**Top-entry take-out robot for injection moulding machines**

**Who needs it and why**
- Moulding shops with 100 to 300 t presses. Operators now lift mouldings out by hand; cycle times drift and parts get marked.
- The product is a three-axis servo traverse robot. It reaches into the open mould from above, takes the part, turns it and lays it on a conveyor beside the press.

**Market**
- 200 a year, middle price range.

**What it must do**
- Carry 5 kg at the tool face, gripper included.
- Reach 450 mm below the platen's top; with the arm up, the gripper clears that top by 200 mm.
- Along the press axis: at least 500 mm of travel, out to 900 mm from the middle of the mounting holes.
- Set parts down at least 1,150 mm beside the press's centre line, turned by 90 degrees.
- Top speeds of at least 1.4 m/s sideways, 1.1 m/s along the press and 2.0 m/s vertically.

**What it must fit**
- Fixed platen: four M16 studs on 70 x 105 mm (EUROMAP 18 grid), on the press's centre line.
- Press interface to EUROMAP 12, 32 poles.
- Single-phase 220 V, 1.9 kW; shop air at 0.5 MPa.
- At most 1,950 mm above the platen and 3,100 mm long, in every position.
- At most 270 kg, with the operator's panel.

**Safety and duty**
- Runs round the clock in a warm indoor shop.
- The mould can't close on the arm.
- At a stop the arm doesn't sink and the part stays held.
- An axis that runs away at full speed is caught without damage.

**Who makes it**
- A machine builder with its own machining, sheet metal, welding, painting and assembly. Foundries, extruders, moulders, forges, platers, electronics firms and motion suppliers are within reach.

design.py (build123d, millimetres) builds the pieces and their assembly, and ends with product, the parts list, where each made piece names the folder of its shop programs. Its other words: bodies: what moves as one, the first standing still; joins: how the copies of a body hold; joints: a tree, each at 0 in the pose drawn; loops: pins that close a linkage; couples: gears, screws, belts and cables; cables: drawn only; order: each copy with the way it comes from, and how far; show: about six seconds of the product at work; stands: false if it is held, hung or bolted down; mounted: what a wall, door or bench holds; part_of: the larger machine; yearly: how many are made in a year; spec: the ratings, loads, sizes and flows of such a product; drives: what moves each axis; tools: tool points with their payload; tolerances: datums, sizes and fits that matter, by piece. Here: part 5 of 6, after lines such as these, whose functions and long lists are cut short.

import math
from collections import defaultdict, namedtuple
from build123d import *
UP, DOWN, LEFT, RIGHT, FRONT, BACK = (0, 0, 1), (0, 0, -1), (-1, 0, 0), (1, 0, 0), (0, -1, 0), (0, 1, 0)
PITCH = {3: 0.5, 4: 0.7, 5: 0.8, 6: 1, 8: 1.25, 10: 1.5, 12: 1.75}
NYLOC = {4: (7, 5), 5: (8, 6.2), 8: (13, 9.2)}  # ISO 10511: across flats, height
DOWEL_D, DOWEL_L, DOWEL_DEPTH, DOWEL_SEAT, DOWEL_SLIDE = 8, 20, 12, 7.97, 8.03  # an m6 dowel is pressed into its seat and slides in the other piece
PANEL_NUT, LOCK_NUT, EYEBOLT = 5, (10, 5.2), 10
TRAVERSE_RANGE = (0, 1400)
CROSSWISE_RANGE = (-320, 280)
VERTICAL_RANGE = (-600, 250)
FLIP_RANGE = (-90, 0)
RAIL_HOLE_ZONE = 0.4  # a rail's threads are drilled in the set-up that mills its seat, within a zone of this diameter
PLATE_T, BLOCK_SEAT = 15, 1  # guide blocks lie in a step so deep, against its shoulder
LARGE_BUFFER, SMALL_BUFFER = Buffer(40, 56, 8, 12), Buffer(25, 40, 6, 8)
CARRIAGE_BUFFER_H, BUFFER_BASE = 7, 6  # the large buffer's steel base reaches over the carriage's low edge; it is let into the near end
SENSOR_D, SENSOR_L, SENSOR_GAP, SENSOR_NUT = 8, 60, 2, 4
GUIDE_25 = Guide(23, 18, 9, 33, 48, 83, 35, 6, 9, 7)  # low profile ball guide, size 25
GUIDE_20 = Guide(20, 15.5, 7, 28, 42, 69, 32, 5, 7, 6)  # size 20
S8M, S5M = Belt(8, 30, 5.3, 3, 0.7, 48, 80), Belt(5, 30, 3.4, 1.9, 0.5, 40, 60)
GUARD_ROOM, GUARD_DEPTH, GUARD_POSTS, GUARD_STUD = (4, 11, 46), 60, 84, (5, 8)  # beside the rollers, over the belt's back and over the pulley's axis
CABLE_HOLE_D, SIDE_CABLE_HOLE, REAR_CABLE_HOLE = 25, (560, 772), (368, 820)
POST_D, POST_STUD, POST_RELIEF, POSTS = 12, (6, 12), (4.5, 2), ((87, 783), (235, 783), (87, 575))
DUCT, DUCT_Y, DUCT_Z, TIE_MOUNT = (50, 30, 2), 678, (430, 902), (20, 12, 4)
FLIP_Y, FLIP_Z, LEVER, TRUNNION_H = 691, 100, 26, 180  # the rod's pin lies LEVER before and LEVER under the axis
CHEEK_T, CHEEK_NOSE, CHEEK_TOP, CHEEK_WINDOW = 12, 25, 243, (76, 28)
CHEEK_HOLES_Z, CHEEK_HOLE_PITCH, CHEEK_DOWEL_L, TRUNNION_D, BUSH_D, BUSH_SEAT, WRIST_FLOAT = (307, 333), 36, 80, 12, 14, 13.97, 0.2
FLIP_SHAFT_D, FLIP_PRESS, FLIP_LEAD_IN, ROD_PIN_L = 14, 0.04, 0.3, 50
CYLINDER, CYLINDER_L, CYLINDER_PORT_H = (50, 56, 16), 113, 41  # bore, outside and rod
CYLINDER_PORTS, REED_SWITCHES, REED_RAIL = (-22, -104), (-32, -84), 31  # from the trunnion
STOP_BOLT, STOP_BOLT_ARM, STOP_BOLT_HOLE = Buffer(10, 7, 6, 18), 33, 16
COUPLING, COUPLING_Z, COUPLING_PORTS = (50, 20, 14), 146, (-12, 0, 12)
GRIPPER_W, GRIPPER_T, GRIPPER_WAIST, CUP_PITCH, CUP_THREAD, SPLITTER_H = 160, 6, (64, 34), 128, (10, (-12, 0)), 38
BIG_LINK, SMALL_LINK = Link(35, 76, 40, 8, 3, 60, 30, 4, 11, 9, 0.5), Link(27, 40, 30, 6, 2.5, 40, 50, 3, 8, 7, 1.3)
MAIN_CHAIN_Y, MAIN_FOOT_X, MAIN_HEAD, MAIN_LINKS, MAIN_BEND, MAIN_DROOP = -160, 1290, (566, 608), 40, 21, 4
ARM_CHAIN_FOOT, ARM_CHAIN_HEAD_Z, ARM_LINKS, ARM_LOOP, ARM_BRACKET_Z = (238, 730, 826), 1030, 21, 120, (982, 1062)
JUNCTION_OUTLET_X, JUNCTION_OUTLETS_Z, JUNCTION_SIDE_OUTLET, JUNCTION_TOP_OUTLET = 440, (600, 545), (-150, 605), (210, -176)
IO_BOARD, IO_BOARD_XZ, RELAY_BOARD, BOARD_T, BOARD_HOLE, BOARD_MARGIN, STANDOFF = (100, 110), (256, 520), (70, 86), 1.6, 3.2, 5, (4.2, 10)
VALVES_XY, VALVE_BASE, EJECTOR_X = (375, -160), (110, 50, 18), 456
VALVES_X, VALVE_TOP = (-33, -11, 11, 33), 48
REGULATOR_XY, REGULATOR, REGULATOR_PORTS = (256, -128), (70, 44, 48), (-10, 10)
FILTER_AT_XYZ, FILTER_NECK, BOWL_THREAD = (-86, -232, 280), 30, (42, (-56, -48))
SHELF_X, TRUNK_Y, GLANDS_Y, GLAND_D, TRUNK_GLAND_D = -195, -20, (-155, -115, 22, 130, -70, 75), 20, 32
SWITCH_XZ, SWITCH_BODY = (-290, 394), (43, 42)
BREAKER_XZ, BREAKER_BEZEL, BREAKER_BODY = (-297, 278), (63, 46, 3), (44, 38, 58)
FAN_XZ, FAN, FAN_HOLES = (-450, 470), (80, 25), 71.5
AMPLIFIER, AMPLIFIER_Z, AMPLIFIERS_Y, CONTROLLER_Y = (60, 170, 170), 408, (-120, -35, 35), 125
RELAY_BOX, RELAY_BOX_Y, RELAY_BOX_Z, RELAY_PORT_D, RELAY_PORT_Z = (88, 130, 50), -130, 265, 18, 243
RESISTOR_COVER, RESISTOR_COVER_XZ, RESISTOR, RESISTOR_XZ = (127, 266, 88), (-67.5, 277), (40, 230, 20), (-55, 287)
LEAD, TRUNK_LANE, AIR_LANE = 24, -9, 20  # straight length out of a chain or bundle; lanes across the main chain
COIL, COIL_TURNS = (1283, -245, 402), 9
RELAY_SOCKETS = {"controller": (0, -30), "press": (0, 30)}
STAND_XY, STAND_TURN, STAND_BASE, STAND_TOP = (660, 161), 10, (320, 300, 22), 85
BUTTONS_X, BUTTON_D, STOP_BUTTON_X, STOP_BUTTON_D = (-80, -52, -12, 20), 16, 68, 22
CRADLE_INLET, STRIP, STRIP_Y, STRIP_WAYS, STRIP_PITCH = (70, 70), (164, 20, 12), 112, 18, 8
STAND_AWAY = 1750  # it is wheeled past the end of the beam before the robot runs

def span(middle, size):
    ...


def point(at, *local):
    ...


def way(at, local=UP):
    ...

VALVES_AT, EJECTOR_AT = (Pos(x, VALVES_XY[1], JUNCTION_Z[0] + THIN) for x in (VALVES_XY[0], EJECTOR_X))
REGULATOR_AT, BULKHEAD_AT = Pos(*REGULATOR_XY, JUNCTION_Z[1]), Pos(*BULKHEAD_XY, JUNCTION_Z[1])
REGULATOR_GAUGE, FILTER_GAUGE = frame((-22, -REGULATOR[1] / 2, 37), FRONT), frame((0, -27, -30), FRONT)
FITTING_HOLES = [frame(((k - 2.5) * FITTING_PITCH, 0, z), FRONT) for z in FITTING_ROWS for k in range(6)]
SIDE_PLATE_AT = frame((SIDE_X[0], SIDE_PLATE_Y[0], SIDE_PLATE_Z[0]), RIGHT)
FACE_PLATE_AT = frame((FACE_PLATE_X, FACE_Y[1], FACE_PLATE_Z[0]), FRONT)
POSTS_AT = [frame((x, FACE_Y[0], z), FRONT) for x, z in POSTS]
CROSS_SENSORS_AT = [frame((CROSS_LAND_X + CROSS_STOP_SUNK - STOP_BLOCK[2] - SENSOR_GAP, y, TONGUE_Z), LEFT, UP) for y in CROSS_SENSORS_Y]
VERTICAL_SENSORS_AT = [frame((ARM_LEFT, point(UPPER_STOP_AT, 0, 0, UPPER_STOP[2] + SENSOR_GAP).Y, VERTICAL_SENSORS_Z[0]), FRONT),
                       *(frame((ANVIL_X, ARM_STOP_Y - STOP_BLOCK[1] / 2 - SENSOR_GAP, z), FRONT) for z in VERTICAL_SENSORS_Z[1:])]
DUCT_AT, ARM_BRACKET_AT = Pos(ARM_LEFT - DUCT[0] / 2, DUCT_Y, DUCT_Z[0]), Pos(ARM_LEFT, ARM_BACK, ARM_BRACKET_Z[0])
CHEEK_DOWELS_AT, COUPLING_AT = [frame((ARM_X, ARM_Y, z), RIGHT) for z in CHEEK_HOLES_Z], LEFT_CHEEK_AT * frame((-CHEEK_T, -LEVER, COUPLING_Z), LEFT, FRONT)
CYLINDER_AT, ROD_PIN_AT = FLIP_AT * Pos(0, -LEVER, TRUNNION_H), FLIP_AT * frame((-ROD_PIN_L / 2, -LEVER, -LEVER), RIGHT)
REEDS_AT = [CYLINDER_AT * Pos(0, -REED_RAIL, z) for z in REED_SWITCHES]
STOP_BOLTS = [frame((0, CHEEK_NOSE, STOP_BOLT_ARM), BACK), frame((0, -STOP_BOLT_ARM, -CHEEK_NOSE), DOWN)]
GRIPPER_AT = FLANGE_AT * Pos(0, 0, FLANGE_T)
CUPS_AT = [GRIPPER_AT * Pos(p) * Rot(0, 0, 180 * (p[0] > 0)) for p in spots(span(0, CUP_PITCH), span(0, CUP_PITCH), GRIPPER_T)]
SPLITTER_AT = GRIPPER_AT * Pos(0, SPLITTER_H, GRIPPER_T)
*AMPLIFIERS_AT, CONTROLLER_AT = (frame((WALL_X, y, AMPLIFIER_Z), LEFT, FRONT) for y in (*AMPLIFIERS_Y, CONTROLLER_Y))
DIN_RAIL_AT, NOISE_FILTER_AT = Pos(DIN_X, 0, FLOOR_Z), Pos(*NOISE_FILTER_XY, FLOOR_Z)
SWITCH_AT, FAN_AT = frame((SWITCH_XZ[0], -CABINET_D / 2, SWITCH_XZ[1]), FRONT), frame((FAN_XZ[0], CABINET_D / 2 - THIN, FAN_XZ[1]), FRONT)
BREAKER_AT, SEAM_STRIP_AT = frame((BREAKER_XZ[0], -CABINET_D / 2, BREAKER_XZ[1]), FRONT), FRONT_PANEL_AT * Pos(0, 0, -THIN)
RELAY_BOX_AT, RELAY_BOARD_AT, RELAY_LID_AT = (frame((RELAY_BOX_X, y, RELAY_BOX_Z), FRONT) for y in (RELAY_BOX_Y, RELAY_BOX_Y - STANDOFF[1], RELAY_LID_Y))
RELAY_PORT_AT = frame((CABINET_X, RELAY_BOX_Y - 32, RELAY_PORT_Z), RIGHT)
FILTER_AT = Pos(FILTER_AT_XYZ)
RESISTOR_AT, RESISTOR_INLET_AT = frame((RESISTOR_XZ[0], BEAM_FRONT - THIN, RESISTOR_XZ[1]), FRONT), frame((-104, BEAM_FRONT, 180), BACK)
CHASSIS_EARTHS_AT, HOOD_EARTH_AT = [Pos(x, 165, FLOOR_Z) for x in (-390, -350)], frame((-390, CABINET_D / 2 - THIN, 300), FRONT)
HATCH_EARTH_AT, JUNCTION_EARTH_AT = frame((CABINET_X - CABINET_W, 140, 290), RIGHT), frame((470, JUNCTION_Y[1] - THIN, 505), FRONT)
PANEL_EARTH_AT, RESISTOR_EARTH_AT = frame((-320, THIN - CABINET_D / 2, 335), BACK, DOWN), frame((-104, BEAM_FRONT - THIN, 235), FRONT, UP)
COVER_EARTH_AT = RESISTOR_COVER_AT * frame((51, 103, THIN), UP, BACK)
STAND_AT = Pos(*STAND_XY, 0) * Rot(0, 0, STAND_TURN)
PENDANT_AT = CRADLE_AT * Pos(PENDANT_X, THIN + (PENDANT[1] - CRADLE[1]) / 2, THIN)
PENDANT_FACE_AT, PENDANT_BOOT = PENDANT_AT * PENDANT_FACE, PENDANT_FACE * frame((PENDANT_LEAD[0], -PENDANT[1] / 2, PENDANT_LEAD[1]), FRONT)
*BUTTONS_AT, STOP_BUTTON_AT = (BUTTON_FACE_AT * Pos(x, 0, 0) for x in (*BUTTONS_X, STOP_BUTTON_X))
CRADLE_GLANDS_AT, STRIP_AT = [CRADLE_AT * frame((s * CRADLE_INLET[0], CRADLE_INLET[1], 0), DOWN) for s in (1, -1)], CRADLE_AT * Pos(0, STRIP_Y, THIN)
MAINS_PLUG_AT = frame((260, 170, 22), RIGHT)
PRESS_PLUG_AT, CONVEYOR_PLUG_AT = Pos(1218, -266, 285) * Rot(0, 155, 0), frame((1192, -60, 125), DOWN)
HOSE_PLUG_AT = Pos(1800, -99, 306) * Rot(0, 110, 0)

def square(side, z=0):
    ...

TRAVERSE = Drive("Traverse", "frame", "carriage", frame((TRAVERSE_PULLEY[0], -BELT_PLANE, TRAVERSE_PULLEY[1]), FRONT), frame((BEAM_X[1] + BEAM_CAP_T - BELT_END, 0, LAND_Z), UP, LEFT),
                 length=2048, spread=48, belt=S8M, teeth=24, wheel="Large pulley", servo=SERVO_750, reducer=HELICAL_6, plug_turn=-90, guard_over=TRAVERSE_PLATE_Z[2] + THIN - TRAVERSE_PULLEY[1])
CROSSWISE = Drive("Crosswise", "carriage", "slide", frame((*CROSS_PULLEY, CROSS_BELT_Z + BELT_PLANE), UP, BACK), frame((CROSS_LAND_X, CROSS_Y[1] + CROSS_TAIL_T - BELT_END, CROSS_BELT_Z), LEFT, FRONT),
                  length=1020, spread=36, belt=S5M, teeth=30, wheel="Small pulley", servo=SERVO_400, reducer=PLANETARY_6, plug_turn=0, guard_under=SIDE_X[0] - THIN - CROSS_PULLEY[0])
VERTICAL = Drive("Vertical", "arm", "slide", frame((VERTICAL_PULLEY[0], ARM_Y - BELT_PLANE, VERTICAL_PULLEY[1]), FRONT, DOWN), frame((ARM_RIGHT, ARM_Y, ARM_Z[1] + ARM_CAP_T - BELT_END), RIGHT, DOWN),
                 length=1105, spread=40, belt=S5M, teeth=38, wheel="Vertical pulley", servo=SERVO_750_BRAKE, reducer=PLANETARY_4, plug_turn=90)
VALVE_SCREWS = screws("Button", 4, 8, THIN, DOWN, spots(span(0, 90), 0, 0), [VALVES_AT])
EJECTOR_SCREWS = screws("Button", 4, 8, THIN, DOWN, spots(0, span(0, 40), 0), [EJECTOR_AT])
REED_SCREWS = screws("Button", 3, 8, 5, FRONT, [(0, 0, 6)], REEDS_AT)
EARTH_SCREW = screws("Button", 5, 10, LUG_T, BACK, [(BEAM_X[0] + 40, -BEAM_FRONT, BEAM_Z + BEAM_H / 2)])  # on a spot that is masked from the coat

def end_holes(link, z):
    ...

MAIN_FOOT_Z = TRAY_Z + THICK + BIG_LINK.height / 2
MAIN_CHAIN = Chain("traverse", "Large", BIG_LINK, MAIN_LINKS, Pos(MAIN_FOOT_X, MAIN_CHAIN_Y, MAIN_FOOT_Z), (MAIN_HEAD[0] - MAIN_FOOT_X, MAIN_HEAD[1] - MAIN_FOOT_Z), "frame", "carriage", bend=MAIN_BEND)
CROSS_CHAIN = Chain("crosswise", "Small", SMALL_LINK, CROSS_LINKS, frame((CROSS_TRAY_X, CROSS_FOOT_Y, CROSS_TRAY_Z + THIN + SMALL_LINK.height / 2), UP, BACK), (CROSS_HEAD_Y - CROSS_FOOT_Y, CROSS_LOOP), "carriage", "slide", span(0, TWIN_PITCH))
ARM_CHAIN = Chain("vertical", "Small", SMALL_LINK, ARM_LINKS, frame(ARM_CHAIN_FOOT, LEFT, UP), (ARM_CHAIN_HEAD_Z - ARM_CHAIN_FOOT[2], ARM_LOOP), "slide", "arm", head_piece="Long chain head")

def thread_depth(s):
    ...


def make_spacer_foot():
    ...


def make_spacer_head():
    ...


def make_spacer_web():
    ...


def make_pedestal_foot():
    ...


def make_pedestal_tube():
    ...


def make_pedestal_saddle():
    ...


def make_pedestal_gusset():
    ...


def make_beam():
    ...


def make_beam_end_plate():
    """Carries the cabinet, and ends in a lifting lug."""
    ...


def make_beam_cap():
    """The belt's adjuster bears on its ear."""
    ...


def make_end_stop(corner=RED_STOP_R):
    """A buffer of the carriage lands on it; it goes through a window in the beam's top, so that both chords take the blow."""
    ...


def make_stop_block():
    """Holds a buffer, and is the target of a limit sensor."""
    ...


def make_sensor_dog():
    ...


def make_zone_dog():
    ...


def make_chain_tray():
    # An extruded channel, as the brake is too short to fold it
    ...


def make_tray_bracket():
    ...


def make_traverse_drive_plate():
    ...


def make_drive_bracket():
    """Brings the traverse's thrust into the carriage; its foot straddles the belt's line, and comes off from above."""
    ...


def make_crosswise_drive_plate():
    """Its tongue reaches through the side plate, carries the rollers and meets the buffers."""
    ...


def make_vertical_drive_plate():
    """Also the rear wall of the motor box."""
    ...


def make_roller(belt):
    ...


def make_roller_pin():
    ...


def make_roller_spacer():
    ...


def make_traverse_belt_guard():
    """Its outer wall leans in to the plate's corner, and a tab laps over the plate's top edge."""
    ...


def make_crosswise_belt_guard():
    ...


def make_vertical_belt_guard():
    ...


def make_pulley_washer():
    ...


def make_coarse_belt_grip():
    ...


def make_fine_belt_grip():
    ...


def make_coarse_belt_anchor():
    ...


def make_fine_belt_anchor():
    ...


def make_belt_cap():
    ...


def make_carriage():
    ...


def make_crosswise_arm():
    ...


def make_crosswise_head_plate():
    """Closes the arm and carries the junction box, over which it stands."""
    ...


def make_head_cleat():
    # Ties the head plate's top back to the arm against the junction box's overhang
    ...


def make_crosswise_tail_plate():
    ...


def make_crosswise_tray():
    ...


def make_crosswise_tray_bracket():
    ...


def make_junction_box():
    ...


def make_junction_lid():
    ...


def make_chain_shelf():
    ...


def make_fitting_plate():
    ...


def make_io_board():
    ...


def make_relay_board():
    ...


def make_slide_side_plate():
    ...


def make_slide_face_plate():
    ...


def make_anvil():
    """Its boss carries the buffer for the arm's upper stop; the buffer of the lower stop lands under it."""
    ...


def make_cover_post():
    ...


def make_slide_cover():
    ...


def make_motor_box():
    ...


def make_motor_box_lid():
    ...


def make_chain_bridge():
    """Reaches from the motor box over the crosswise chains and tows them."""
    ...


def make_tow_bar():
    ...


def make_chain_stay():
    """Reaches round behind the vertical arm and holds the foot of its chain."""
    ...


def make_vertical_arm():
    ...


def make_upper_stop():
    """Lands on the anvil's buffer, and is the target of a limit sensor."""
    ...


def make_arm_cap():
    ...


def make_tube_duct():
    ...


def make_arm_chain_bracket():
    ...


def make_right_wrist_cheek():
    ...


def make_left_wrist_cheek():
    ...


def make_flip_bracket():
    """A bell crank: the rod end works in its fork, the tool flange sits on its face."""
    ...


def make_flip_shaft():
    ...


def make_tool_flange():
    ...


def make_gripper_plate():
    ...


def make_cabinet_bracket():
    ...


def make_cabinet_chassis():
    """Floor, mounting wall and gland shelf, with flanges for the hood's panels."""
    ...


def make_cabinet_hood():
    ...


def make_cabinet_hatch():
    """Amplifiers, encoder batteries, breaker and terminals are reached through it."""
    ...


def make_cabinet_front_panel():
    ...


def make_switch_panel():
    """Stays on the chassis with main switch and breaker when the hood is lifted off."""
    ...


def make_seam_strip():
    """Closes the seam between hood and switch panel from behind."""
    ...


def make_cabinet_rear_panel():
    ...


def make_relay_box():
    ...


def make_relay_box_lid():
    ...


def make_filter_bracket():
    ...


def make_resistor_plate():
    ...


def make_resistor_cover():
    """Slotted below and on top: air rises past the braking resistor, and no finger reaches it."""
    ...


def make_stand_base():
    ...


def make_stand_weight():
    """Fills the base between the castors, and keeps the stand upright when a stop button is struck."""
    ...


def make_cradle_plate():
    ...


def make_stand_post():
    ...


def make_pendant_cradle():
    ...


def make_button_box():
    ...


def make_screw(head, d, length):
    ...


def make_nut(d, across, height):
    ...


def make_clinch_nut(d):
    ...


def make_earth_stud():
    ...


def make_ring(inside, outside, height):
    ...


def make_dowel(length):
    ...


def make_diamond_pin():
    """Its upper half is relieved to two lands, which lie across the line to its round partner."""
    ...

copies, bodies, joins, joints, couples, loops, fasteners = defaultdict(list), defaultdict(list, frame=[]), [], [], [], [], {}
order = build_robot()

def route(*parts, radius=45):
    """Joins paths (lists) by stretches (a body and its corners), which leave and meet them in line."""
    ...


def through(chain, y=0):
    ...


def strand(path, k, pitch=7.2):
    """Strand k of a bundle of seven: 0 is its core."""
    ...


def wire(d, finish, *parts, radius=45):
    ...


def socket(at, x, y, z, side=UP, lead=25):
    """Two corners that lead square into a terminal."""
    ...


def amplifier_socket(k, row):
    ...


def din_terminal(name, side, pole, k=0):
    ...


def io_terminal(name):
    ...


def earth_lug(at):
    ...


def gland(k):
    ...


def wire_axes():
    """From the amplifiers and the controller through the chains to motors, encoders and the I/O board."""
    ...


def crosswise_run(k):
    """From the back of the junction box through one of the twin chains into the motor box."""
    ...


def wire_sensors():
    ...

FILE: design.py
def pipe_air():
    """Supply hose, filter, main chain, regulator, valves, and on to the wrist."""
    lane, top = MAIN_CHAIN_Y + AIR_LANE, JUNCTION_TOP_OUTLET
    wire(15, RED, ("frame", *socket(FILTER_AT, -48, 0, -62, DOWN, 85)[::-1], (-10, -262, 100), (58, -222, 276), (330, -218, 272), (560, -150, 322), (850, -100, 335), (1080, -99, 365), (1480, -99, 365), *socket(HOSE_PLUG_AT, 0, 0, -10, DOWN, 150)),
         [["hose plug", point(HOSE_PLUG_AT, 0, 0, z), way(HOSE_PLUG_AT)] for z in (0, 22)], radius=400)
    wire(8, JACKET, ("frame", *socket(FILTER_AT, 46, 0, -28, RIGHT)[::-1], (70, -205, 285), (300, lane, MAIN_FOOT_Z)), through(MAIN_CHAIN, AIR_LANE),
         ("carriage", *socket(REGULATOR_AT, REGULATOR_PORTS[1], 0, 0, DOWN, 28)))
    wire(8, JACKET, ("carriage", *socket(REGULATOR_AT, REGULATOR_PORTS[0], 0, 0, DOWN, 40)[::-1], (265, -178, 540), (265, -178, 437), *socket(VALVES_AT, -VALVE_BASE[0] / 2, -18, 10, LEFT, 10)))
    wire(4, TUBE, ("carriage", *socket(VALVES_AT, VALVES_X[3], -4, VALVE_TOP, lead=34)[::-1], *socket(EJECTOR_AT, 0, -4, VALVE_TOP, lead=34)))
    arch = route(("carriage", (*top, 600), (*top, 724), (246, -162, 759), (318, -130, 751), (372, -85, 718), (400, -85, 698)), radius=80)
    # The fitting plate's top row offers a sprue arm or nipper two circuits, of which the second goes on to the wrist too, blow-off air and vacuum; the row under it is spare
    sources = [(VALVES_AT, x, y) for x in VALVES_X[:2] for y in (-10, -22)] + [(VALVES_AT, VALVES_X[3], -18), (EJECTOR_AT, 0, -18)]
    for source, k, hole in zip(sources, (0, 1, 2, 6, 3, 5), FITTING_HOLES):
        wire(4, TUBE, ("carriage", *socket(*source, VALVE_TOP, lead=35)[::-1]), strand(arch, k, 4.2), ("carriage", *socket(BULKHEAD_AT * hole, 0, 0, -8, DOWN, 45)))
    duct_x, (rear_x, rear_z) = DUCT_AT.position.X, REAR_CABLE_HOLE
    to_wrist = route(crosswise_run(1), ("slide", (rear_x - 10, 470, 800), (rear_x, 540, rear_z), (rear_x, ARM_CHAIN_FOOT[1], rear_z), (rear_x, ARM_CHAIN_FOOT[1], 685), (ARM_CHAIN_FOOT[0], ARM_CHAIN_FOOT[1], 685)), through(ARM_CHAIN),
                     ("arm", (duct_x - 10, DUCT_Y, DUCT_Z[1] + 11), (duct_x - 10, DUCT_Y, DUCT_Z[0] - 45), (duct_x - 10, 720, 330)))
    ends = [("cylinder", *socket(CYLINDER_AT, 0, CYLINDER_PORT_H, z, BACK, 45 - 18 * k)) for k, z in enumerate(CYLINDER_PORTS)]
    for k, end in enumerate(ends):
        wire(6, TUBE, ("carriage", *socket(VALVES_AT, VALVES_X[2], -12 * k, VALVE_TOP, lead=65)[::-1]), strand(to_wrist, 1 + k, 6.1), end)
    # The vacuum tube bends over the flip's axis, so that its length stays the same through the swing
    over_axis = [["arm", Vector(duct_x - 16, FLIP_Y - 20, FLIP_Z + 70), Vector(DOWN)], ["flip", Vector(duct_x - 16, FLIP_Y + 15, FLIP_Z - 5), Vector(BACK)]]
    wire(6, TUBE, ("carriage", *socket(EJECTOR_AT, 0, 10, VALVE_TOP, lead=65)[::-1]), strand(to_wrist, 0), ("arm", (duct_x - 16, 735, 260)), over_axis,
         ("flip", point(GRIPPER_AT, 71, -5, 28), point(GRIPPER_AT, 30, -15, 28), *socket(SPLITTER_AT, 0, -11, 12, FRONT, 36)))
    for k, at in enumerate(REEDS_AT):
        wire(3, GREY, ("carriage", *io_terminal("wrist")[::-1], (410, -145, 540)), strand(to_wrist, 3.8 + 1.4 * k, 5), ("cylinder", (160, 725, 200), (160, 605, 200), *socket(at, 0, -REED_SCREWS.grip, -6, FRONT, 18)))
    *ports, plug = (("arm", *socket(COUPLING_AT, x, COUPLING[1] / 2 + 6, COUPLING[2] / 2, BACK, 22)) for x in COUPLING_PORTS)
    for k, port in enumerate(ports):
        wire(4, TUBE, ("carriage", *socket(VALVES_AT, VALVES_X[1], 2 + 12 * k, VALVE_TOP, lead=65)[::-1]), strand(to_wrist, 3 * k, 5.2), port)
    wire(3, GREY, ("carriage", *io_terminal("wrist")[::-1], (410, -145, 540)), strand(to_wrist, 4.5, 5), plug)
    for at in CUPS_AT:
        x, y, _ = (GRIPPER_AT.inverse() * at).position
        wire(4, TUBE, ("flip", *socket(SPLITTER_AT, math.copysign(11, x), 0, 10 + math.copysign(4, y), (math.copysign(1, x), 0, 0), 14)[::-1], *socket(at, 14, 0, 12, RIGHT, 14)))


def wire_cabinet():
    """Mains, 24 V, stop circuit and bus inside the cabinet, and the leads that leave it."""
    switch = [socket(SWITCH_AT, 0, -SWITCH_BODY[0] / 2, z, FRONT, 62) for z in (-20, -34)]
    breaker = [socket(BREAKER_AT, x, 0, -BREAKER_BODY[2], DOWN) for x in (12, -12)]
    wire(11, JACKET, ("frame", *socket(MAINS_PLUG_AT, 0, 0, 0, DOWN, 200)[::-1], (SHELF_X, GLANDS_Y[3], 30), *gland(3)[::-1], (-495, 135, 557), *din_terminal("Terminal block", -1, 1)), radius=120)
    main, bond = map(earth_lug, CHASSIS_EARTHS_AT)
    for start, corners, end in ((din_terminal("Terminal block", 1, 1), [(-402, 165, 300)], main), (bond, [], earth_lug(HOOD_EARTH_AT)),
                                (din_terminal("Terminal block", -1, 1), [(-490, 60, 330), (-490, 60, 420), (-490, 128, 380)], earth_lug(HATCH_EARTH_AT)),
                                (bond, [(-350, 120, 290), (-350, -120, 290)], earth_lug(PANEL_EARTH_AT)),
                                (din_terminal("Terminal block", 1, 1), [(-425, 86, 330), (-425, 86, 557), *gland(5), (-150, 125, 400)], earth_lug(EARTH_SCREW.places[0]))):
        wire(6, EARTH, ("frame", *start[::-1], *corners, *end))
    links = [(din_terminal("Terminal block", 1, -1), [(-330, 0, 310), (-330, -178, 310)], switch[0]),
             (switch[1], [(-285, -117, 310)], breaker[0]),
             (breaker[1], [], socket(NOISE_FILTER_AT, 0, -30, 40, lead=30)),
             (socket(NOISE_FILTER_AT, -10, 30, 40, lead=60), [], din_terminal("Contactor", 1, -1)),
             (socket(NOISE_FILTER_AT, 10, 30, 40, lead=60), [], din_terminal("Power supply", 1, 1)),
             (din_terminal("Contactor", -1, -1), [], din_terminal("Contactor", -1, -1, 1)),
             *((din_terminal("Contactor", -1, 1, 1), [], amplifier_socket(k, 3)) for k in range(3)),
             (din_terminal("Power supply", -1, 1), [], amplifier_socket(3, 3)),
             (din_terminal("Power supply", -1, -1), [], din_terminal("Safety relay", -1, -1)),
             (din_terminal("Power supply", -1, 1), [], socket(FAN_AT, 0, -FAN[0] / 2, FAN[1] / 2, FRONT)),
             *((din_terminal("Safety relay", 1, s), [], din_terminal("Contactor", 1, 1, k)) for k, s in enumerate((-1, 1))),
             (din_terminal("Safety relay", -1, 1), [], amplifier_socket(3, 1)),
             *((amplifier_socket(k, 2), [], amplifier_socket(k + 1, 2)) for k in range(3)),
             (amplifier_socket(3, 2), [(-510, 0, 340), (-510, -175, 320), (-330, -170, RELAY_PORT_Z - 3), *(point(RELAY_PORT_AT, 0, -3, z) for z in (-40, -5, 4, 16))], socket(RELAY_BOARD_AT, *RELAY_SOCKETS["controller"], BOARD_T, lead=22)),
             (din_terminal("Press terminals", 1, 1), [], din_terminal("Safety relay", 1, 1)),
             (din_terminal("Press terminals", 1, -1), [], din_terminal("Area relay", 1, 1)),
             (din_terminal("Area relay", -1, 1), [], amplifier_socket(3, 0)),
             (din_terminal("Press terminals", -1, 1), [], amplifier_socket(3, 1)),
             (din_terminal("Press terminals", 1, -1), [(-290, 0, RELAY_PORT_Z + 3), *(point(RELAY_PORT_AT, 0, 3, z) for z in (-52, -5, 4, 16))], socket(RELAY_BOARD_AT, *RELAY_SOCKETS["press"], BOARD_T, lead=22))]
    for start, corners, end in links:
        wire(4, GREY, ("frame", *start[::-1], *corners, *end))
    wire(6, GREY, ("frame", *socket(AMPLIFIERS_AT[0], 10, AMPLIFIER[1] / 2 - 13, 60, BACK, 70)[::-1], *gland(4), (-150, -68, 380), (-150, -68, 255),
                   *(point(RESISTOR_INLET_AT, 0, 0, z) for z in (45, 5, -6, -62)), (RESISTOR_XZ[0], -147, 156), *socket(RESISTOR_AT, 0, 15 - RESISTOR[1] / 2, 13, FRONT, 31)))
    plate = earth_lug(RESISTOR_EARTH_AT)  # the third core of the resistor's cable earths plate, case and cover
    for start in (socket(RESISTOR_AT, -12, 15 - RESISTOR[1] / 2, 13, FRONT, 18), earth_lug(COVER_EARTH_AT)):
        wire(3, EARTH, ("frame", *start[::-1], (plate[0].X, start[0].Y, start[0].Z), *plate))
    for pair in zip(AMPLIFIERS_AT, AMPLIFIERS_AT[1:]):  # the common DC link
        start, end = (socket(at, x, AMPLIFIER[1] / 2 - 13, 100, BACK, 40) for at, x in zip(pair, (0, 16)))
        wire(4, GREY, ("frame", *start[::-1], *end))
    coil = [(COIL[0] + (155 - 7 * turn) * x + 9 * (turn % 3 - 1), COIL[1] - 11 * (turn % 3), COIL[2] + (108 - 6 * turn) * z + 12 * (turn % 2 - 0.5) * x) for turn in range(COIL_TURNS)
            for x, z in ((-1, 0.4), (-0.4, 1), (0.4, 1), (1, 0.4), (1, -0.4), (0.4, -1), (-0.4, -1), (-1, -0.4))]
    hanging = [(700, -118, 305), (780, -95, 315), (850, -95, 315), (850, -95, 100), (980, -90, 0), (1140, -95, 80), (1100, -95, 240), (870, -60, 230), (880, -60, 60), (1030, -60, 15), (1100, -60, 120), (1090, -60, 250)]
    for k, (d, y, rest, plug, body) in enumerate(((11, -205, [(620, -205, 275), (1040, -225, 350), *coil, (1215, -285, 470), (1135, -275, 465)], PRESS_PLUG_AT, "press plug"), (9, -125, hanging, CONVEYOR_PLUG_AT, "conveyor plug"))):
        wire(d, GREY, ("frame", *din_terminal("Press terminals", -1, -1)[::-1], (-500, 70 - 15 * k, 557), *gland(k), (-175, -105 + 12 * k, 360), (-165, -100 + 20 * k, 250), (-135, -60 + 12 * k, 225), (20, -60 + 12 * k, 225),
                       (45, y, 275), (200, y, 275), *rest, *socket(plug, 0, 0, -10, DOWN, 100)), [[body, point(plug, 0, 0, z), way(plug)] for z in (0, 55)], radius=200)


def strip_terminal(name, row, lead=14):
    return socket(STRIP_AT, (STRIP_NETS.index(name) - (STRIP_WAYS - 1) / 2) * STRIP_PITCH, 5 * row, STRIP[2], lead=lead)

def wire_stand():
    """The pendant cable from the controller to the terminal strip, and from there to pendant and buttons."""
    inlets = [[point(at, 0, 0, z) for z in (70, 28, -12)] for at in CRADLE_GLANDS_AT]
    wire(12, JACKET, ("frame", *amplifier_socket(3, 1)[::-1], (-454, 110, 557), *gland(2), (SHELF_X, GLANDS_Y[2], 110), (-150, -200, 80), (0, -210, 80), (150, -100, 130), (150, 140, 10), (250, 260, 8), (440, 270, 8), (480, 1100, 8),
                      (STAND_XY[0] + STAND_AWAY / 2, 1100, 8), (STAND_XY[0] + STAND_AWAY / 2, 1000, 8)), radius=200)
    cables[-1]["through"] += route(("stand", point(STAND_AT, CRADLE_INLET[0], 215, 95), point(STAND_AT, CRADLE_INLET[0], 175, 200), *inlets[0]), radius=100)
    wire(8, JACKET, ("stand", *socket(PENDANT_AT * PENDANT_BOOT, 0, 0, 12, lead=28)[::-1], point(STAND_AT, -45, -90, 480), point(STAND_AT, 20, 10, 250), point(STAND_AT, -125, 40, 270), point(STAND_AT, -75, 135, 600), *inlets[1]), radius=150)
    for at, row, nets in zip(CRADLE_GLANDS_AT, (-1, 1), (CABINET_CORES, PENDANT_CORES)):
        for net in nets:
            wire(1.5, GREY, ("stand", *socket(at, 0, 0, -10, DOWN, 18)[::-1], *strip_terminal(net, row)))
    contacts = [(at, 0, "24 V", net) for at, net in zip(BUTTONS_AT, BUTTON_NETS)] + [(STOP_BUTTON_AT, x, f"stop {k} in", f"stop {k} link") for k, x in enumerate(span(0, 10), 1)]
    for at, x, *nets in contacts:
        for net, row in zip(nets, (1, -1)):
            wire(1.5, GREY, ("stand", *strip_terminal(net, row, 22)[::-1], *socket(at, x, 4 * row, -36, DOWN, 9)))


# One way of the strip for each net; each stop channel runs in, through the button box's stop button to link, and through the pendant's to out
PENDANT_NETS, BUTTON_NETS = ["24 V", "0 V", "data A", "data B", *(f"enable {k} {end}" for k in (1, 2) for end in ("in", "out"))], ["power", "reset", "halt", "start"]
STRIP_NETS, CABINET_CORES, PENDANT_CORES = (nets + [f"stop {k} {end}" for k in (1, 2) for end in ends] for nets, ends in (
    (PENDANT_NETS + BUTTON_NETS, ("in", "link", "out")), (PENDANT_NETS + BUTTON_NETS, ("in", "out")), (PENDANT_NETS, ("link", "out"))))
EARTH, JACKET, GREY, RED, TUBE, YELLOW, GREEN = "#9ab82e plastic", "black rubber", "#a3a39b plastic", "#ea6068 plastic", "#8f6f7a plastic", "#dcd45a plastic", "#8fb070 plastic"
cables = []
wire_axes()
wire_sensors()
pipe_air()
wire_cabinet()
wire_stand()


# ---------------------------------------------------------------- one take-out cycle
def travel(chain, start, end, seconds):
    """An eased move of one axis, in steps in which its chain rolls on by about a link."""
    count = math.ceil(abs(end - start) / (1.5 * chain.link.pitch))
    clock = [math.acos(1 - 2 * k / count) / math.pi * seconds for k in range(count + 1)]
    steps, drawn = [], chain.turns(0)
    for k in range(1, count + 1):
        place = start + (end - start) * k / count
        turns = chain.turns(place)
        bent = [n for n, turn in enumerate(turns) if turn > 0.9 * max(turns)]
        free = bent[1:-1]
        move = {body: round(turn - rest, 3) for n, (body, turn, rest) in enumerate(zip(chain.bodies, turns, drawn)) if n not in free}
        steps.append({"move": {chain.name: place, **move}, "seconds": round(clock[k] - clock[k - 1], 3), "steady": True})
    return steps


def take_out_cycle():
    """Into the mould, out with the moulding, along to the conveyor and back, each axis over its whole stroke."""
    (mould, raised), (drawn_in, kick), conveyor, release = VERTICAL_RANGE, CROSSWISE_RANGE, TRAVERSE_RANGE[1], -300
    return [{"move": {"stand": STAND_AWAY}, "seconds": 0.8},
            *travel(ARM_CHAIN, 0, mould, 0.8), *travel(CROSS_CHAIN, 0, kick, 0.5), *travel(CROSS_CHAIN, kick, drawn_in, 0.8), *travel(ARM_CHAIN, mould, raised, 0.9),
            *travel(MAIN_CHAIN, 0, conveyor, 1.5), {"move": {"flip": FLIP_RANGE[0]}, "seconds": 0.5},
            *travel(ARM_CHAIN, raised, release, 0.7), *travel(ARM_CHAIN, release, 0, 0.5), {"move": {"flip": 0}, "seconds": 0.5},
            *travel(MAIN_CHAIN, conveyor, 0, 1.5), *travel(CROSS_CHAIN, drawn_in, 0, 0.5)]


# ---------------------------------------------------------------- list of pieces
def made(material, finish, *names):
    return {name: {"folder": name.lower().replace(" ", "_"), "material": material, "finish": finish} for name in names}


def bought(name, material, finish, grams=None, threads=None, **more):
    return {"bought": name, "material": material, "finish": finish, **({"grams": grams} if grams else {}), **({"threads": threads} if threads else {}), **more}


def thread(male, d, zs, at=Pos(), pitch=None):
    return {"male": male, "d": d, "pitch": pitch or PITCH[d], "from": point(at, 0, 0, zs[0]), "to": point(at, 0, 0, zs[1])}


def threads_for(at, s, count=4):
    return [thread(False, s.d, (0, -thread_depth(s)), at.inverse() * place) for place in s.places[:count]]


def drive_pieces(drive, servo, servo_grams, reducer, reducer_grams, finish):
    name, belt = drive.name, f"open timing belt S{drive.belt.pitch}M, {drive.belt.width} wide, polyurethane with high-flex steel cords for back idlers of {drive.belt.roller}, {drive.length} mm over the grips"
    holes = threads_for(drive.at, drive.motor_screws) + ([] if drive.reducer.offset else threads_for(drive.at, drive.reducer_screws))
    return {f"{name} servo": bought(servo, "aluminium", finish, 0.75 * servo_grams), f"{name} servo rotor": bought(servo, "steel", "steel", 0.25 * servo_grams),
            f"{name} reducer": bought(reducer, "aluminium", finish, 0.75 * reducer_grams, holes), f"{name} reducer input": bought(reducer, "steel", "steel"),
            f"{name} reducer output": bought(reducer, "steel", "steel", None, threads_for(drive.at, drive.pulley_screw)),
            f"{name} belt": bought(belt, "TPU", "#dfe2dc plastic"), f"{name} belt bight": bought(belt, "TPU", "#dfe2dc plastic")}


def panel_switch(name, finish, d, grams):
    return bought(name, "PC", finish, grams, [thread(True, d, (0, -12), pitch=1)])


CREAM, IVORY, WHITE, SILVER, BLACK, SLATE, CHAIN = "#ebe8d8 paint", "#e9ebe4 paint", "#e6edf0 paint", "#d5d7e2 paint", "#25262d paint", "#474c60 paint", "#3b424e plastic"
GUIDE_25_NAME, GUIDE_20_NAME = "linear ball guide size 25", "linear ball guide size 20"
CYLINDER_NAME, CUP_NAME, CASTOR_NAME = "air cylinder 50 x 60, trunnion mount, with rod end and cushions", "bellows suction cup 50 on an M10 stem", "swivel castor 50 with a brake on wheel and swivel, rubber tread, plate 48 x 48"
REGULATOR_NAME, FILTER_NAME, PENDANT_NAME = "air regulator with shut-off valve and pressure switch", "air filter regulator G1/4, 10 bar", "touch pendant 7 inch 24 V 8 W with stop and enabling switch"
BIG_CHAIN_NAME, SMALL_CHAIN_NAME = "closed cable chain 76 x 40, pitch 35, ends with strain relief", "closed cable chain 40 x 30, pitch 27, ends with strain relief"
SWITCH_NAME = "rotary main switch 230 V 20 A, two poles, for a 22 mm hole"

pieces = {
    **made("mild steel S235", SILVER, "Spacer foot", "Spacer head", "Spacer web"),
    **made("mild steel S235", CREAM, "Pedestal foot", "Pedestal tube", "Pedestal saddle", "Pedestal gusset"),
    **made("mild steel S235", WHITE, "Cabinet bracket", "Filter bracket", "Chain stay"),
    **made("mild steel S235", IVORY, "Stand weight", "Stand post", "Cradle plate"),
    **made("steel DC01", IVORY, "Stand base", "Pendant cradle", "Button box"),
    **made("mild steel S235", "zinc steel", "Belt cap", "Pulley washer"),
    **made("steel DC01", WHITE, "Cabinet chassis", "Cabinet hood", "Cabinet hatch", "Cabinet front panel", "Cabinet rear panel", "Switch panel", "Seam strip", "Relay box", "Relay box lid", "Resistor plate", "Resistor cover",
           "Tray bracket", "Crosswise tray", "Crosswise tray bracket", "Fitting plate", "Arm chain bracket"),
    **made("steel DC01", CREAM, "Slide cover", "Traverse belt guard", "Crosswise belt guard", "Vertical belt guard"),
    **made("steel DC01", BLACK, "Junction box", "Junction lid"),
    **made("steel DC01", SLATE, "Motor box", "Motor box lid", "Chain bridge"),
    **made("steel DC01", "zinc steel", "Sensor dog", "Zone dog", "Chain shelf"),
    **made("steel C45", "blackened steel", "Roller pin", "Roller spacer", "Flip shaft"),
    **made("aluminium 6063-T6", SILVER, "Beam", "Crosswise arm"),
    **made("aluminium 6063-T6", WHITE, "Vertical arm", "Chain tray", "Tube duct"),
    **made("aluminium 5052-H32", SILVER, "Beam cap"),
    **made("aluminium A356", CREAM, "Carriage"),
    **made("aluminium 6061-T6", CREAM, "Traverse drive plate"),
    **made("aluminium 6061-T6", WHITE, "Crosswise head plate"),
    **made("aluminium 6061-T6", "#ee4048 paint", "End stop"),
    **made("aluminium 6061-T6", "aluminium", "Beam end plate", "Stop block", "Upper stop", "Head cleat", "Crosswise drive plate", "Vertical drive plate", "Coarse belt grip", "Fine belt grip", "Crosswise tail plate",
           "Slide side plate", "Slide face plate", "Anvil", "Cover post", "Arm cap", "Right wrist cheek", "Left wrist cheek", "Flip bracket", "Tool flange", "Gripper plate", "Tow bar",
           "Roller", "Large roller", "Coarse belt anchor", "Fine belt anchor", "Drive bracket"),
    **made("FR4", "green plastic", "IO board", "Relay board"),
    **fasteners,
    "Dowel": {"bought": f"ISO2338 {DOWEL_D}x{DOWEL_L}"}, "Rod pin": {"bought": f"ISO2338 {DOWEL_D}x{ROD_PIN_L}"}, "Cheek dowel": {"bought": f"ISO2338 {DOWEL_D}x{CHEEK_DOWEL_L}"},
    "Diamond pin": bought(f"diamond locating pin {DOWEL_D} m6 x {DOWEL_L}, hardened", "steel", "steel"),
    "Lock nut": {"bought": "ISO4032 M6"}, "Sensor nut": {"bought": "ISO4035 M8x1"}, "Cup nut": {"bought": "ISO4035 M10"}, "Fitting nut": {"bought": "ISO4035 M5"},
    "Standoff": {"bought": "STANDOFF M3x10"}, "Earth stud": {"bought": "STUD M5x12"},
    "Guard post": bought("hexagon spacer M5 x 60, male and female", "steel", "zinc steel", None, [thread(True, GUARD_STUD[0], (0, -GUARD_STUD[1])), *threads_for(TRAVERSE.guard_posts[0], TRAVERSE.guard_screws, 1)]),
    "Roller bearing outer ring": {"bought": "BEARING 6002"}, "Roller bearing inner ring": {"bought": "BEARING 6002"},
    "Wrist bearing outer ring": {"bought": "BEARING 6901"}, "Wrist bearing inner ring": {"bought": "BEARING 6901"},
    "Circlip": bought("circlip DIN 471 15 x 1", "spring steel", "blackened steel", flexible=True),
    "Large key": bought("parallel key DIN 6885 B 6 x 6 x 28", "steel", "steel"), "Small key": bought("parallel key DIN 6885 B 5 x 5 x 28", "steel", "steel"),
    "Trunnion bush": bought("plain bush 12 x 14 x 12", "sintered bronze", "bronze"),
    **{name: bought(f"urethane buffer {size.d} x {size.length}{base} with M{size.thread} stud, {joules} J", "TPU", "black rubber", grams, [thread(True, size.thread, (0, -size.stud))])
       for name, size, base, joules, grams in (("Buffer", SMALL_BUFFER, "", 60, 28), ("Large buffer", LARGE_BUFFER, f", {BUFFER_BASE} of it a bonded steel base,", 190, 145))},
    "Stop bolt": bought("stop bolt M6 x 18 with urethane tip", "steel", "blackened steel", 8, [thread(True, STOP_BOLT.thread, (0, -STOP_BOLT.stud))]),
    "Traverse rail": bought(GUIDE_25_NAME, "steel", "#70746f paint", 4800),
    "Large guide block": bought(GUIDE_25_NAME, "steel", "steel", 410, [thread(False, 6, (0, -GUIDE_25.depth), Pos(p)) for p in square(GUIDE_25.holes, GUIDE_25.height)]),
    "Crosswise rail": bought(GUIDE_20_NAME, "steel", "steel", 1950), "Vertical rail": bought(GUIDE_20_NAME, "steel", "#aaa498 paint", 2430),
    "Small guide block": bought(GUIDE_20_NAME, "steel", "steel", 240, [thread(False, 5, (0, -GUIDE_20.depth), Pos(p)) for p in square(GUIDE_20.holes, GUIDE_20.height)]),
    **drive_pieces(TRAVERSE, "AC servo motor 200 V 750 W, 2.39 N m, absolute encoder", 2500, "helical reducer 6:1, parallel shafts", 3600, CREAM),
    **drive_pieces(CROSSWISE, "AC servo motor 200 V 400 W, 1.27 N m, absolute encoder", 1300, "planetary reducer 6:1, size 70", 1500, "dark grey paint"),
    **drive_pieces(VERTICAL, "AC servo motor 200 V 750 W, 2.39 N m, absolute encoder, spring-applied brake 3.8 N m", 3200, "planetary reducer 4:1, size 90", 3000, "dark grey paint"),
    "Large pulley": bought("timing pulley S8M, 24 teeth, flanged, keyed bore 22", "steel", "blackened steel"),
    "Small pulley": bought("timing pulley S5M, 30 teeth, flanged, keyed bore 16", "aluminium", "aluminium"),
    "Vertical pulley": bought("timing pulley S5M, 38 teeth, flanged, keyed bore 22", "steel", "blackened steel"),
    "Large chain link": bought(BIG_CHAIN_NAME, "PA6", CHAIN), "Small chain link": bought(SMALL_CHAIN_NAME, "PA6", CHAIN),
    "Long chain head": bought(SMALL_CHAIN_NAME, "steel", "#79838f paint", 90, [thread(False, SMALL_LINK.screw, (0, SMALL_LINK.height / 2), Pos(p)) for p in end_holes(SMALL_LINK, 0)]),
    **{f"{size} chain {end}": bought(name, "steel", "#79838f paint", grams, [thread(False, link.screw, span(0, link.height), Pos(p)) for p in end_holes(link, 0)])
       for size, name, link, grams in (("Large", BIG_CHAIN_NAME, BIG_LINK, 180), ("Small", SMALL_CHAIN_NAME, SMALL_LINK, 50)) for end in ("foot", "head")},
    "Flip cylinder": bought(CYLINDER_NAME, "aluminium", "aluminium", 640, threads_for(CYLINDER_AT, REED_SCREWS)), "Flip rod": bought(CYLINDER_NAME, "steel", "chrome", 290),
    "Reed switch": bought("reed switch 24 V 40 mA with a two-core lead", "PA6", "black plastic", 5),
    "Tool coupling": bought("tool connector, two self-sealing 4 mm air ports and an M8 sensor socket", "PA6", "black plastic", 25),
    "Tie mount": bought("cable tie mount with an M4 insert", "PA6", "black plastic", 2, [thread(False, 4, (0, TIE_MOUNT[2]))]),
    "Cup stem": bought(CUP_NAME, "aluminium", "aluminium", 15, [thread(True, *CUP_THREAD)]), "Suction cup": bought(CUP_NAME, "rubber NBR", "black rubber", 8),
    "Vacuum splitter": bought("five-way push-in splitter with M5 stud", "aluminium", "aluminium", 18, [thread(True, 5, (0, -GRIPPER_T))]),
    "Valve manifold": bought("manifold with two 5/2, one closed-centre 5/3 and one normally open 3/2 solenoid valves 24 V 1 W, with silencers", "aluminium", "light grey plastic", 520, threads_for(VALVES_AT, VALVE_SCREWS)),
    "Ejector": bought("vacuum ejector with filter and vacuum switch 24 V 1 W", "aluminium", "light grey plastic", 130, threads_for(EJECTOR_AT, EJECTOR_SCREWS)),
    "Regulator": bought(REGULATOR_NAME, "aluminium", WHITE, 380, [thread(False, 10, (0, -9), REGULATOR_GAUGE, 1)]),
    "Regulator knob": bought(REGULATOR_NAME, "PA6", "black plastic", 30), "Shut off lever": bought(REGULATOR_NAME, "PA6", "#f4794f plastic", 8),
    "Pressure switch": bought(REGULATOR_NAME, "PA6", "black plastic", 10), "Shut off head": bought(REGULATOR_NAME, "PA6", "dark grey plastic", 12),
    "Silencer": bought(REGULATOR_NAME, "PA6", "dark grey plastic", 2), "Needle valve": bought(REGULATOR_NAME, "brass", "#8d8f92 paint", 14),
    "Filter regulator": bought(FILTER_NAME, "aluminium", "#a9aaa0 paint", 330, [thread(False, 10, (0, -9), FILTER_GAUGE, 1), thread(True, FILTER_NECK, (0, 14), pitch=1.5), thread(False, *BOWL_THREAD, pitch=1.5)]),
    "Filter bowl": bought(FILTER_NAME, "PC", "black plastic", 60, [thread(True, *BOWL_THREAD, pitch=1.5)]), "Filter knob": bought(FILTER_NAME, "PA6", "black plastic", 20),
    "Filter nut": bought("panel nut M30 x 1.5", "PA6", "black plastic", 5, [thread(False, FILTER_NECK, (0, 8), pitch=1.5)]),
    "Gauge": bought("pressure gauge 40, 10 bar, M10 x 1", "steel", "white paint", 50, [thread(True, 10, (0, -7), pitch=1)]),
    "Tube fitting": bought("self-sealing push-in bulkhead fitting M5", "brass", "dark grey plastic", 4, [thread(True, 5, (0, -8))]),
    "Hose plug": bought("quick coupling plug, crimped on 15 mm air hose", "steel", "zinc steel", 35),
    "Servo amplifier": bought("servo amplifier 200 V 750 W, 4 A, 12 A peak, with dynamic brake and encoder battery", "aluminium", "light grey plastic", 1500),
    "Controller": bought("three-axis motion controller 24 V 15 W", "steel", "dark grey paint", 1400),
    "DIN rail": bought("DIN rail 35 x 7.5 x 330", "steel", "zinc steel"),
    "Breaker": bought("earth leakage breaker 230 V 16 A, two poles, panel mount", "PA6", "#55688a plastic", 220), "Contactor": bought("contactor 18 A, coil 24 V 3 W", "PA6", "dark grey plastic", 350),
    "Safety relay": bought("safety relay 24 V 4 W, four two-channel inputs, six contacts", "PA6", "#e8c820 plastic", 350),
    "Area relay": bought("force-guided relay 24 V 0.5 W, three make and one break contacts, on a rail socket", "PA6", "#e8c820 plastic", 70), "Power supply": bought("power supply 230 V to 24 V 5 A", "aluminium", "aluminium", 600),
    "Terminal block": bought("double-deck terminal block, ten ways, 24 A", "PA6", "grey plastic", 80), "Press terminals": bought("three-deck terminal block, 36 ways, 10 A", "PA6", "grey plastic", 230),
    "Noise filter": bought("mains filter 250 V 16 A", "steel", "zinc steel", 400), "Earth lug": bought("ring terminal M5", "copper", "zinc steel", 2),
    "Braking resistor": bought("braking resistor 50 ohm 200 W, aluminium case, with thermostat", "aluminium", "aluminium", 380),
    "Fan": bought("fan 80 x 25, 24 V 2 W", "PBT-GF30", "black plastic", 80),
    "Main switch": bought(SWITCH_NAME, "PA6", "black plastic", 90, [thread(False, STOP_BUTTON_D, (0, -12), pitch=1)]),
    "Main switch knob": panel_switch(SWITCH_NAME, "light grey plastic", STOP_BUTTON_D, 25),
    "Push button": panel_switch("push button 16, 24 V 1 A, black", "black plastic", BUTTON_D, 15), "Start button": panel_switch("push button 16, 24 V 1 A, green", "#3fbfa0 plastic", BUTTON_D, 15),
    "Stop button": panel_switch("emergency stop button 22, two break contacts, 24 V 3 A", "#d8402c plastic", STOP_BUTTON_D, 50),
    "Small panel nut": bought("panel nut M16 x 1", "PA6", "black plastic", 2, [thread(False, BUTTON_D, (0, PANEL_NUT), pitch=1)]),
    "Large panel nut": bought("panel nut M22 x 1", "PA6", "black plastic", 3, [thread(False, STOP_BUTTON_D, (0, PANEL_NUT), pitch=1)]),
    "Proximity sensor": bought("inductive proximity sensor M8 x 1, 24 V, 4 mm on all metals", "brass", "chrome", 25, [thread(True, SENSOR_D, (0, SENSOR_L - 8), pitch=1)]),
    "Sensor hub": bought("sensor distributor, five M8 sockets, 24 V", "PA6", "#e8c820 plastic", 60),
    "Grommet": bought("grommet 32 for 2 mm sheet", "rubber", "black rubber"), "Motor box grommet": bought("grommet 32 for 3 mm sheet", "rubber", "black rubber"),
    "Small grommet": bought("grommet 14 for 2 mm sheet", "rubber", "black rubber"), "Port grommet": bought("grommet 18 for a 5 mm wall", "rubber", "black rubber"),
    "Terminal strip": bought(f"terminal strip, {STRIP_WAYS} ways, 6 A", "PA6", "grey plastic", 60),
    "Cable gland": bought("cable gland M20 x 1.5", "PA6", "grey plastic", 12, [thread(True, GLAND_D, (0, -10), pitch=1.5)]),
    "Gland nut": bought("gland lock nut M20 x 1.5", "PA6", "grey plastic", 2, [thread(False, GLAND_D, (0, PANEL_NUT), pitch=1.5)]),
    "Trunk gland": bought("cable gland M32 x 1.5 with a multiple seal", "PA6", "grey plastic", 30, [thread(True, TRUNK_GLAND_D, (0, -10), pitch=1.5)]),
    "Trunk gland nut": bought("gland lock nut M32 x 1.5", "PA6", "grey plastic", 5, [thread(False, TRUNK_GLAND_D, (0, PANEL_NUT), pitch=1.5)]),
    "Mains plug": bought("mains plug 250 V 16 A with earth", "PA6", "black plastic", 120),
    "Press plug": bought("round plug, 32 poles, for the press interface", "aluminium", "#8a979c paint", 160), "Conveyor plug": bought("round plug, 4 poles, for the conveyor", "PA6", "black plastic", 50),
    "Pendant": bought(PENDANT_NAME, "ABS", "#69757d plastic", 900), "Pendant front": bought(PENDANT_NAME, "ABS", "#8e9aa2 plastic", 195), "Pendant key": bought(PENDANT_NAME, "steel", "chrome", 5),
    "Pendant screen": bought(PENDANT_NAME, "glass", "#bccbd4 plastic", 80), "Pendant stop": bought(PENDANT_NAME, "PC", "#e2603c plastic", 20),
    "Castor fork": bought(CASTOR_NAME, "steel", "zinc steel", 130), "Castor wheel": bought(CASTOR_NAME, "PA6", "black plastic", 50),
}
for plate, plate_at, sensors in (("Slide side plate", SIDE_PLATE_AT, CROSS_SENSORS_AT), ("Slide face plate", FACE_PLATE_AT, VERTICAL_SENSORS_AT)):
    pieces[plate]["threads"] = [thread(False, SENSOR_D, (0, PLATE_T), Pos(*tuple((plate_at.inverse() * at).position)[:2]), 1) for at in sensors]
pieces["Slide face plate"]["threads"] += [thread(False, POST_STUD[0], (0, -PLATE_T), FACE_PLATE_AT.inverse() * at) for at in POSTS_AT]
pieces["Cover post"]["threads"] = [thread(True, POST_STUD[0], (-POST_RELIEF[1], -POST_STUD[1]))]
for cheek, x in zip(("Left wrist cheek", "Right wrist cheek"), span(0, CHEEK_T)):
    pieces[cheek]["threads"] = [thread(False, STOP_BOLT.thread, (0, -STOP_BOLT_HOLE), Pos(x, 0, 0) * at) for at in STOP_BOLTS]


def rail_threads(at, pattern):
    return {"features": [{"at": point(at.inverse() * hole, 0, 0, -pattern.d / 2), "d": pattern.d, "position": RAIL_HOLE_ZONE} for hole in pattern.places]}


def placed(piece, shape):
    return [at * shape for at in copies[piece]]


if __name__ == "__main__":
    assembly = Compound(children=[
        *placed("Spacer foot", make_spacer_foot()),  # Spacer foot
        *placed("Spacer head", make_spacer_head()),  # Spacer head
        *placed("Spacer web", make_spacer_web()),  # Spacer web
        *placed("Pedestal foot", make_pedestal_foot()),  # Pedestal foot
        *placed("Pedestal tube", make_pedestal_tube()),  # Pedestal tube
        *placed("Pedestal saddle", make_pedestal_saddle()),  # Pedestal saddle
        *placed("Pedestal gusset", make_pedestal_gusset()),  # Pedestal gusset
        *placed("Cabinet bracket", make_cabinet_bracket()),  # Cabinet bracket
        *placed("Filter bracket", make_filter_bracket()),  # Filter bracket
        *placed("Chain stay", make_chain_stay()),  # Chain stay
        *placed("Stand weight", make_stand_weight()),  # Stand weight
        *placed("Stand post", make_stand_post()),  # Stand post
        *placed("Cradle plate", make_cradle_plate()),  # Cradle plate
        *placed("Stand base", make_stand_base()),  # Stand base
        *placed("Pendant cradle", make_pendant_cradle()),  # Pendant cradle
        *placed("Button box", make_button_box()),  # Button box
        *placed("Belt cap", make_belt_cap()),  # Belt cap
        *placed("Pulley washer", make_pulley_washer()),  # Pulley washer
        *placed("Cabinet chassis", make_cabinet_chassis()),  # Cabinet chassis
        *placed("Cabinet hood", make_cabinet_hood()),  # Cabinet hood
        *placed("Cabinet hatch", make_cabinet_hatch()),  # Cabinet hatch
        *placed("Cabinet front panel", make_cabinet_front_panel()),  # Cabinet front panel
        *placed("Switch panel", make_switch_panel()),  # Switch panel
        *placed("Seam strip", make_seam_strip()),  # Seam strip
        *placed("Cabinet rear panel", make_cabinet_rear_panel()),  # Cabinet rear panel
        *placed("Relay box", make_relay_box()),  # Relay box
        *placed("Relay box lid", make_relay_box_lid()),  # Relay box lid
        *placed("Resistor plate", make_resistor_plate()),  # Resistor plate
        *placed("Resistor cover", make_resistor_cover()),  # Resistor cover
        *placed("Tray bracket", make_tray_bracket()),  # Tray bracket
        *placed("Crosswise tray", make_crosswise_tray()),  # Crosswise tray
        *placed("Crosswise tray bracket", make_crosswise_tray_bracket()),  # Crosswise tray bracket
        *placed("Fitting plate", make_fitting_plate()),  # Fitting plate
        *placed("Arm chain bracket", make_arm_chain_bracket()),  # Arm chain bracket
        *placed("Slide cover", make_slide_cover()),  # Slide cover
        *placed("Traverse belt guard", make_traverse_belt_guard()),  # Traverse belt guard
        *placed("Crosswise belt guard", make_crosswise_belt_guard()),  # Crosswise belt guard
        *placed("Vertical belt guard", make_vertical_belt_guard()),  # Vertical belt guard
        *placed("Junction box", make_junction_box()),  # Junction box
        *placed("Junction lid", make_junction_lid()),  # Junction lid
        *placed("Motor box", make_motor_box()),  # Motor box
        *placed("Motor box lid", make_motor_box_lid()),  # Motor box lid
        *placed("Chain bridge", make_chain_bridge()),  # Chain bridge
        *placed("Sensor dog", make_sensor_dog()),  # Sensor dog
        *placed("Zone dog", make_zone_dog()),  # Zone dog
        *placed("Chain shelf", make_chain_shelf()),  # Chain shelf
        *placed("Roller", make_roller(S5M)),  # Roller
        *placed("Large roller", make_roller(S8M)),  # Large roller
        *placed("Roller pin", make_roller_pin()),  # Roller pin
        *placed("Roller spacer", make_roller_spacer()),  # Roller spacer
        *placed("Flip shaft", make_flip_shaft()),  # Flip shaft
        *placed("Beam", make_beam()),  # Beam
        *placed("Crosswise arm", make_crosswise_arm()),  # Crosswise arm
        *placed("Vertical arm", make_vertical_arm()),  # Vertical arm
        *placed("Chain tray", make_chain_tray()),  # Chain tray
        *placed("Tube duct", make_tube_duct()),  # Tube duct
        *placed("Beam cap", make_beam_cap()),  # Beam cap
        *placed("Carriage", make_carriage()),  # Carriage
        *placed("Traverse drive plate", make_traverse_drive_plate()),  # Traverse drive plate
        *placed("Drive bracket", make_drive_bracket()),  # Drive bracket
        *placed("End stop", make_end_stop()),  # End stop
        *placed("Beam end plate", make_beam_end_plate()),  # Beam end plate
        *placed("Stop block", make_stop_block()),  # Stop block
        *placed("Crosswise drive plate", make_crosswise_drive_plate()),  # Crosswise drive plate
        *placed("Vertical drive plate", make_vertical_drive_plate()),  # Vertical drive plate
        *placed("Coarse belt grip", make_coarse_belt_grip()),  # Coarse belt grip
        *placed("Fine belt grip", make_fine_belt_grip()),  # Fine belt grip
        *placed("Coarse belt anchor", make_coarse_belt_anchor()),  # Coarse belt anchor
        *placed("Fine belt anchor", make_fine_belt_anchor()),  # Fine belt anchor
        *placed("Crosswise head plate", make_crosswise_head_plate()),  # Crosswise head plate
        *placed("Head cleat", make_head_cleat()),  # Head cleat
        *placed("Crosswise tail plate", make_crosswise_tail_plate()),  # Crosswise tail plate
        *placed("Slide side plate", make_slide_side_plate()),  # Slide side plate
        *placed("Slide face plate", make_slide_face_plate()),  # Slide face plate
        *placed("Anvil", make_anvil()),  # Anvil
        *placed("Cover post", make_cover_post()),  # Cover post
        *placed("Arm cap", make_arm_cap()),  # Arm cap
        *placed("Upper stop", make_upper_stop()),  # Upper stop
        *placed("Right wrist cheek", make_right_wrist_cheek()),  # Right wrist cheek
        *placed("Left wrist cheek", make_left_wrist_cheek()),  # Left wrist cheek
        *placed("Flip bracket", make_flip_bracket()),  # Flip bracket
        *placed("Tool flange", make_tool_flange()),  # Tool flange
        *placed("Gripper plate", make_gripper_plate()),  # Gripper plate
        *placed("Tow bar", make_tow_bar()),  # Tow bar
        *placed("IO board", make_io_board()),  # IO board
        *placed("Relay board", make_relay_board()),  # Relay board
        *placed("Cap screw M3x10", make_screw("Cap", 3, 10)),  # Cap screw M3x10
        *placed("Cap screw M3x20", make_screw("Cap", 3, 20)),  # Cap screw M3x20
        *placed("Cap screw M4x10", make_screw("Cap", 4, 10)),  # Cap screw M4x10
        *placed("Cap screw M4x16", make_screw("Cap", 4, 16)),  # Cap screw M4x16
        *placed("Cap screw M4x50", make_screw("Cap", 4, 50)),  # Cap screw M4x50
        *placed("Cap screw M5x10", make_screw("Cap", 5, 10)),  # Cap screw M5x10
        *placed("Cap screw M5x16", make_screw("Cap", 5, 16)),  # Cap screw M5x16
        *placed("Cap screw M5x25", make_screw("Cap", 5, 25)),  # Cap screw M5x25
        *placed("Cap screw M5x30", make_screw("Cap", 5, 30)),  # Cap screw M5x30
        *placed("Cap screw M6x12", make_screw("Cap", 6, 12)),  # Cap screw M6x12
        *placed("Cap screw M6x16", make_screw("Cap", 6, 16)),  # Cap screw M6x16
        *placed("Cap screw M6x20", make_screw("Cap", 6, 20)),  # Cap screw M6x20
        *placed("Cap screw M6x25", make_screw("Cap", 6, 25)),  # Cap screw M6x25
        *placed("Cap screw M6x30", make_screw("Cap", 6, 30)),  # Cap screw M6x30
        *placed("Cap screw M6x40", make_screw("Cap", 6, 40)),  # Cap screw M6x40
        *placed("Cap screw M8x16", make_screw("Cap", 8, 16)),  # Cap screw M8x16
        *placed("Cap screw M8x20", make_screw("Cap", 8, 20)),  # Cap screw M8x20
        *placed("Cap screw M8x25", make_screw("Cap", 8, 25)),  # Cap screw M8x25
        *placed("Cap screw M8x30", make_screw("Cap", 8, 30)),  # Cap screw M8x30
        *placed("Cap screw M8x35", make_screw("Cap", 8, 35)),  # Cap screw M8x35
        *placed("Cap screw M10x30", make_screw("Cap", 10, 30)),  # Cap screw M10x30
        *placed("Cap screw M10x35", make_screw("Cap", 10, 35)),  # Cap screw M10x35
        *placed("Cap screw M12x30", make_screw("Cap", 12, 30)),  # Cap screw M12x30
        *placed("Button screw M3x8", make_screw("Button", 3, 8)),  # Button screw M3x8
        *placed("Button screw M4x6", make_screw("Button", 4, 6)),  # Button screw M4x6
        *placed("Button screw M4x8", make_screw("Button", 4, 8)),  # Button screw M4x8
        *placed("Button screw M4x12", make_screw("Button", 4, 12)),  # Button screw M4x12
        *placed("Button screw M4x35", make_screw("Button", 4, 35)),  # Button screw M4x35
        *placed("Button screw M5x8", make_screw("Button", 5, 8)),  # Button screw M5x8
        *placed("Button screw M5x10", make_screw("Button", 5, 10)),  # Button screw M5x10
        *placed("Button screw M5x12", make_screw("Button", 5, 12)),  # Button screw M5x12
        *placed("Button screw M5x14", make_screw("Button", 5, 14)),  # Button screw M5x14
        *placed("Button screw M5x25", make_screw("Button", 5, 25)),  # Button screw M5x25
        *placed("Button screw M6x20", make_screw("Button", 6, 20)),  # Button screw M6x20
        *placed("Button screw M8x20", make_screw("Button", 8, 20)),  # Button screw M8x20
        *placed("Nyloc nut M5", make_nut(5, *NYLOC[5])),  # Nyloc nut M5
        *placed("Clinch nut M4", make_clinch_nut(4)),  # Clinch nut M4
        *placed("Nyloc nut M4", make_nut(4, *NYLOC[4])),  # Nyloc nut M4
        *placed("Clinch nut M5", make_clinch_nut(5)),  # Clinch nut M5
        *placed("Nyloc nut M8", make_nut(8, *NYLOC[8])),  # Nyloc nut M8
        *placed("Clinch nut M3", make_clinch_nut(3)),  # Clinch nut M3
        *placed("Dowel", make_dowel(DOWEL_L)),  # Dowel
        *placed("Diamond pin", make_diamond_pin()),  # Diamond pin
        *placed("Cheek dowel", make_dowel(CHEEK_DOWEL_L)),  # Cheek dowel
        *placed("Rod pin", make_dowel(ROD_PIN_L)),  # Rod pin
        *placed("Lock nut", make_nut(6, *LOCK_NUT)),  # Lock nut
        *placed("Sensor nut", make_nut(SENSOR_D, 13, SENSOR_NUT)),  # Sensor nut
        *placed("Cup nut", make_nut(10, 16, 5)),  # Cup nut
        *placed("Fitting nut", make_nut(5, 8, 2.5)),  # Fitting nut
        *placed("Standoff", make_ring(3, *STANDOFF)),  # Standoff
        *placed("Earth stud", make_earth_stud()),  # Earth stud
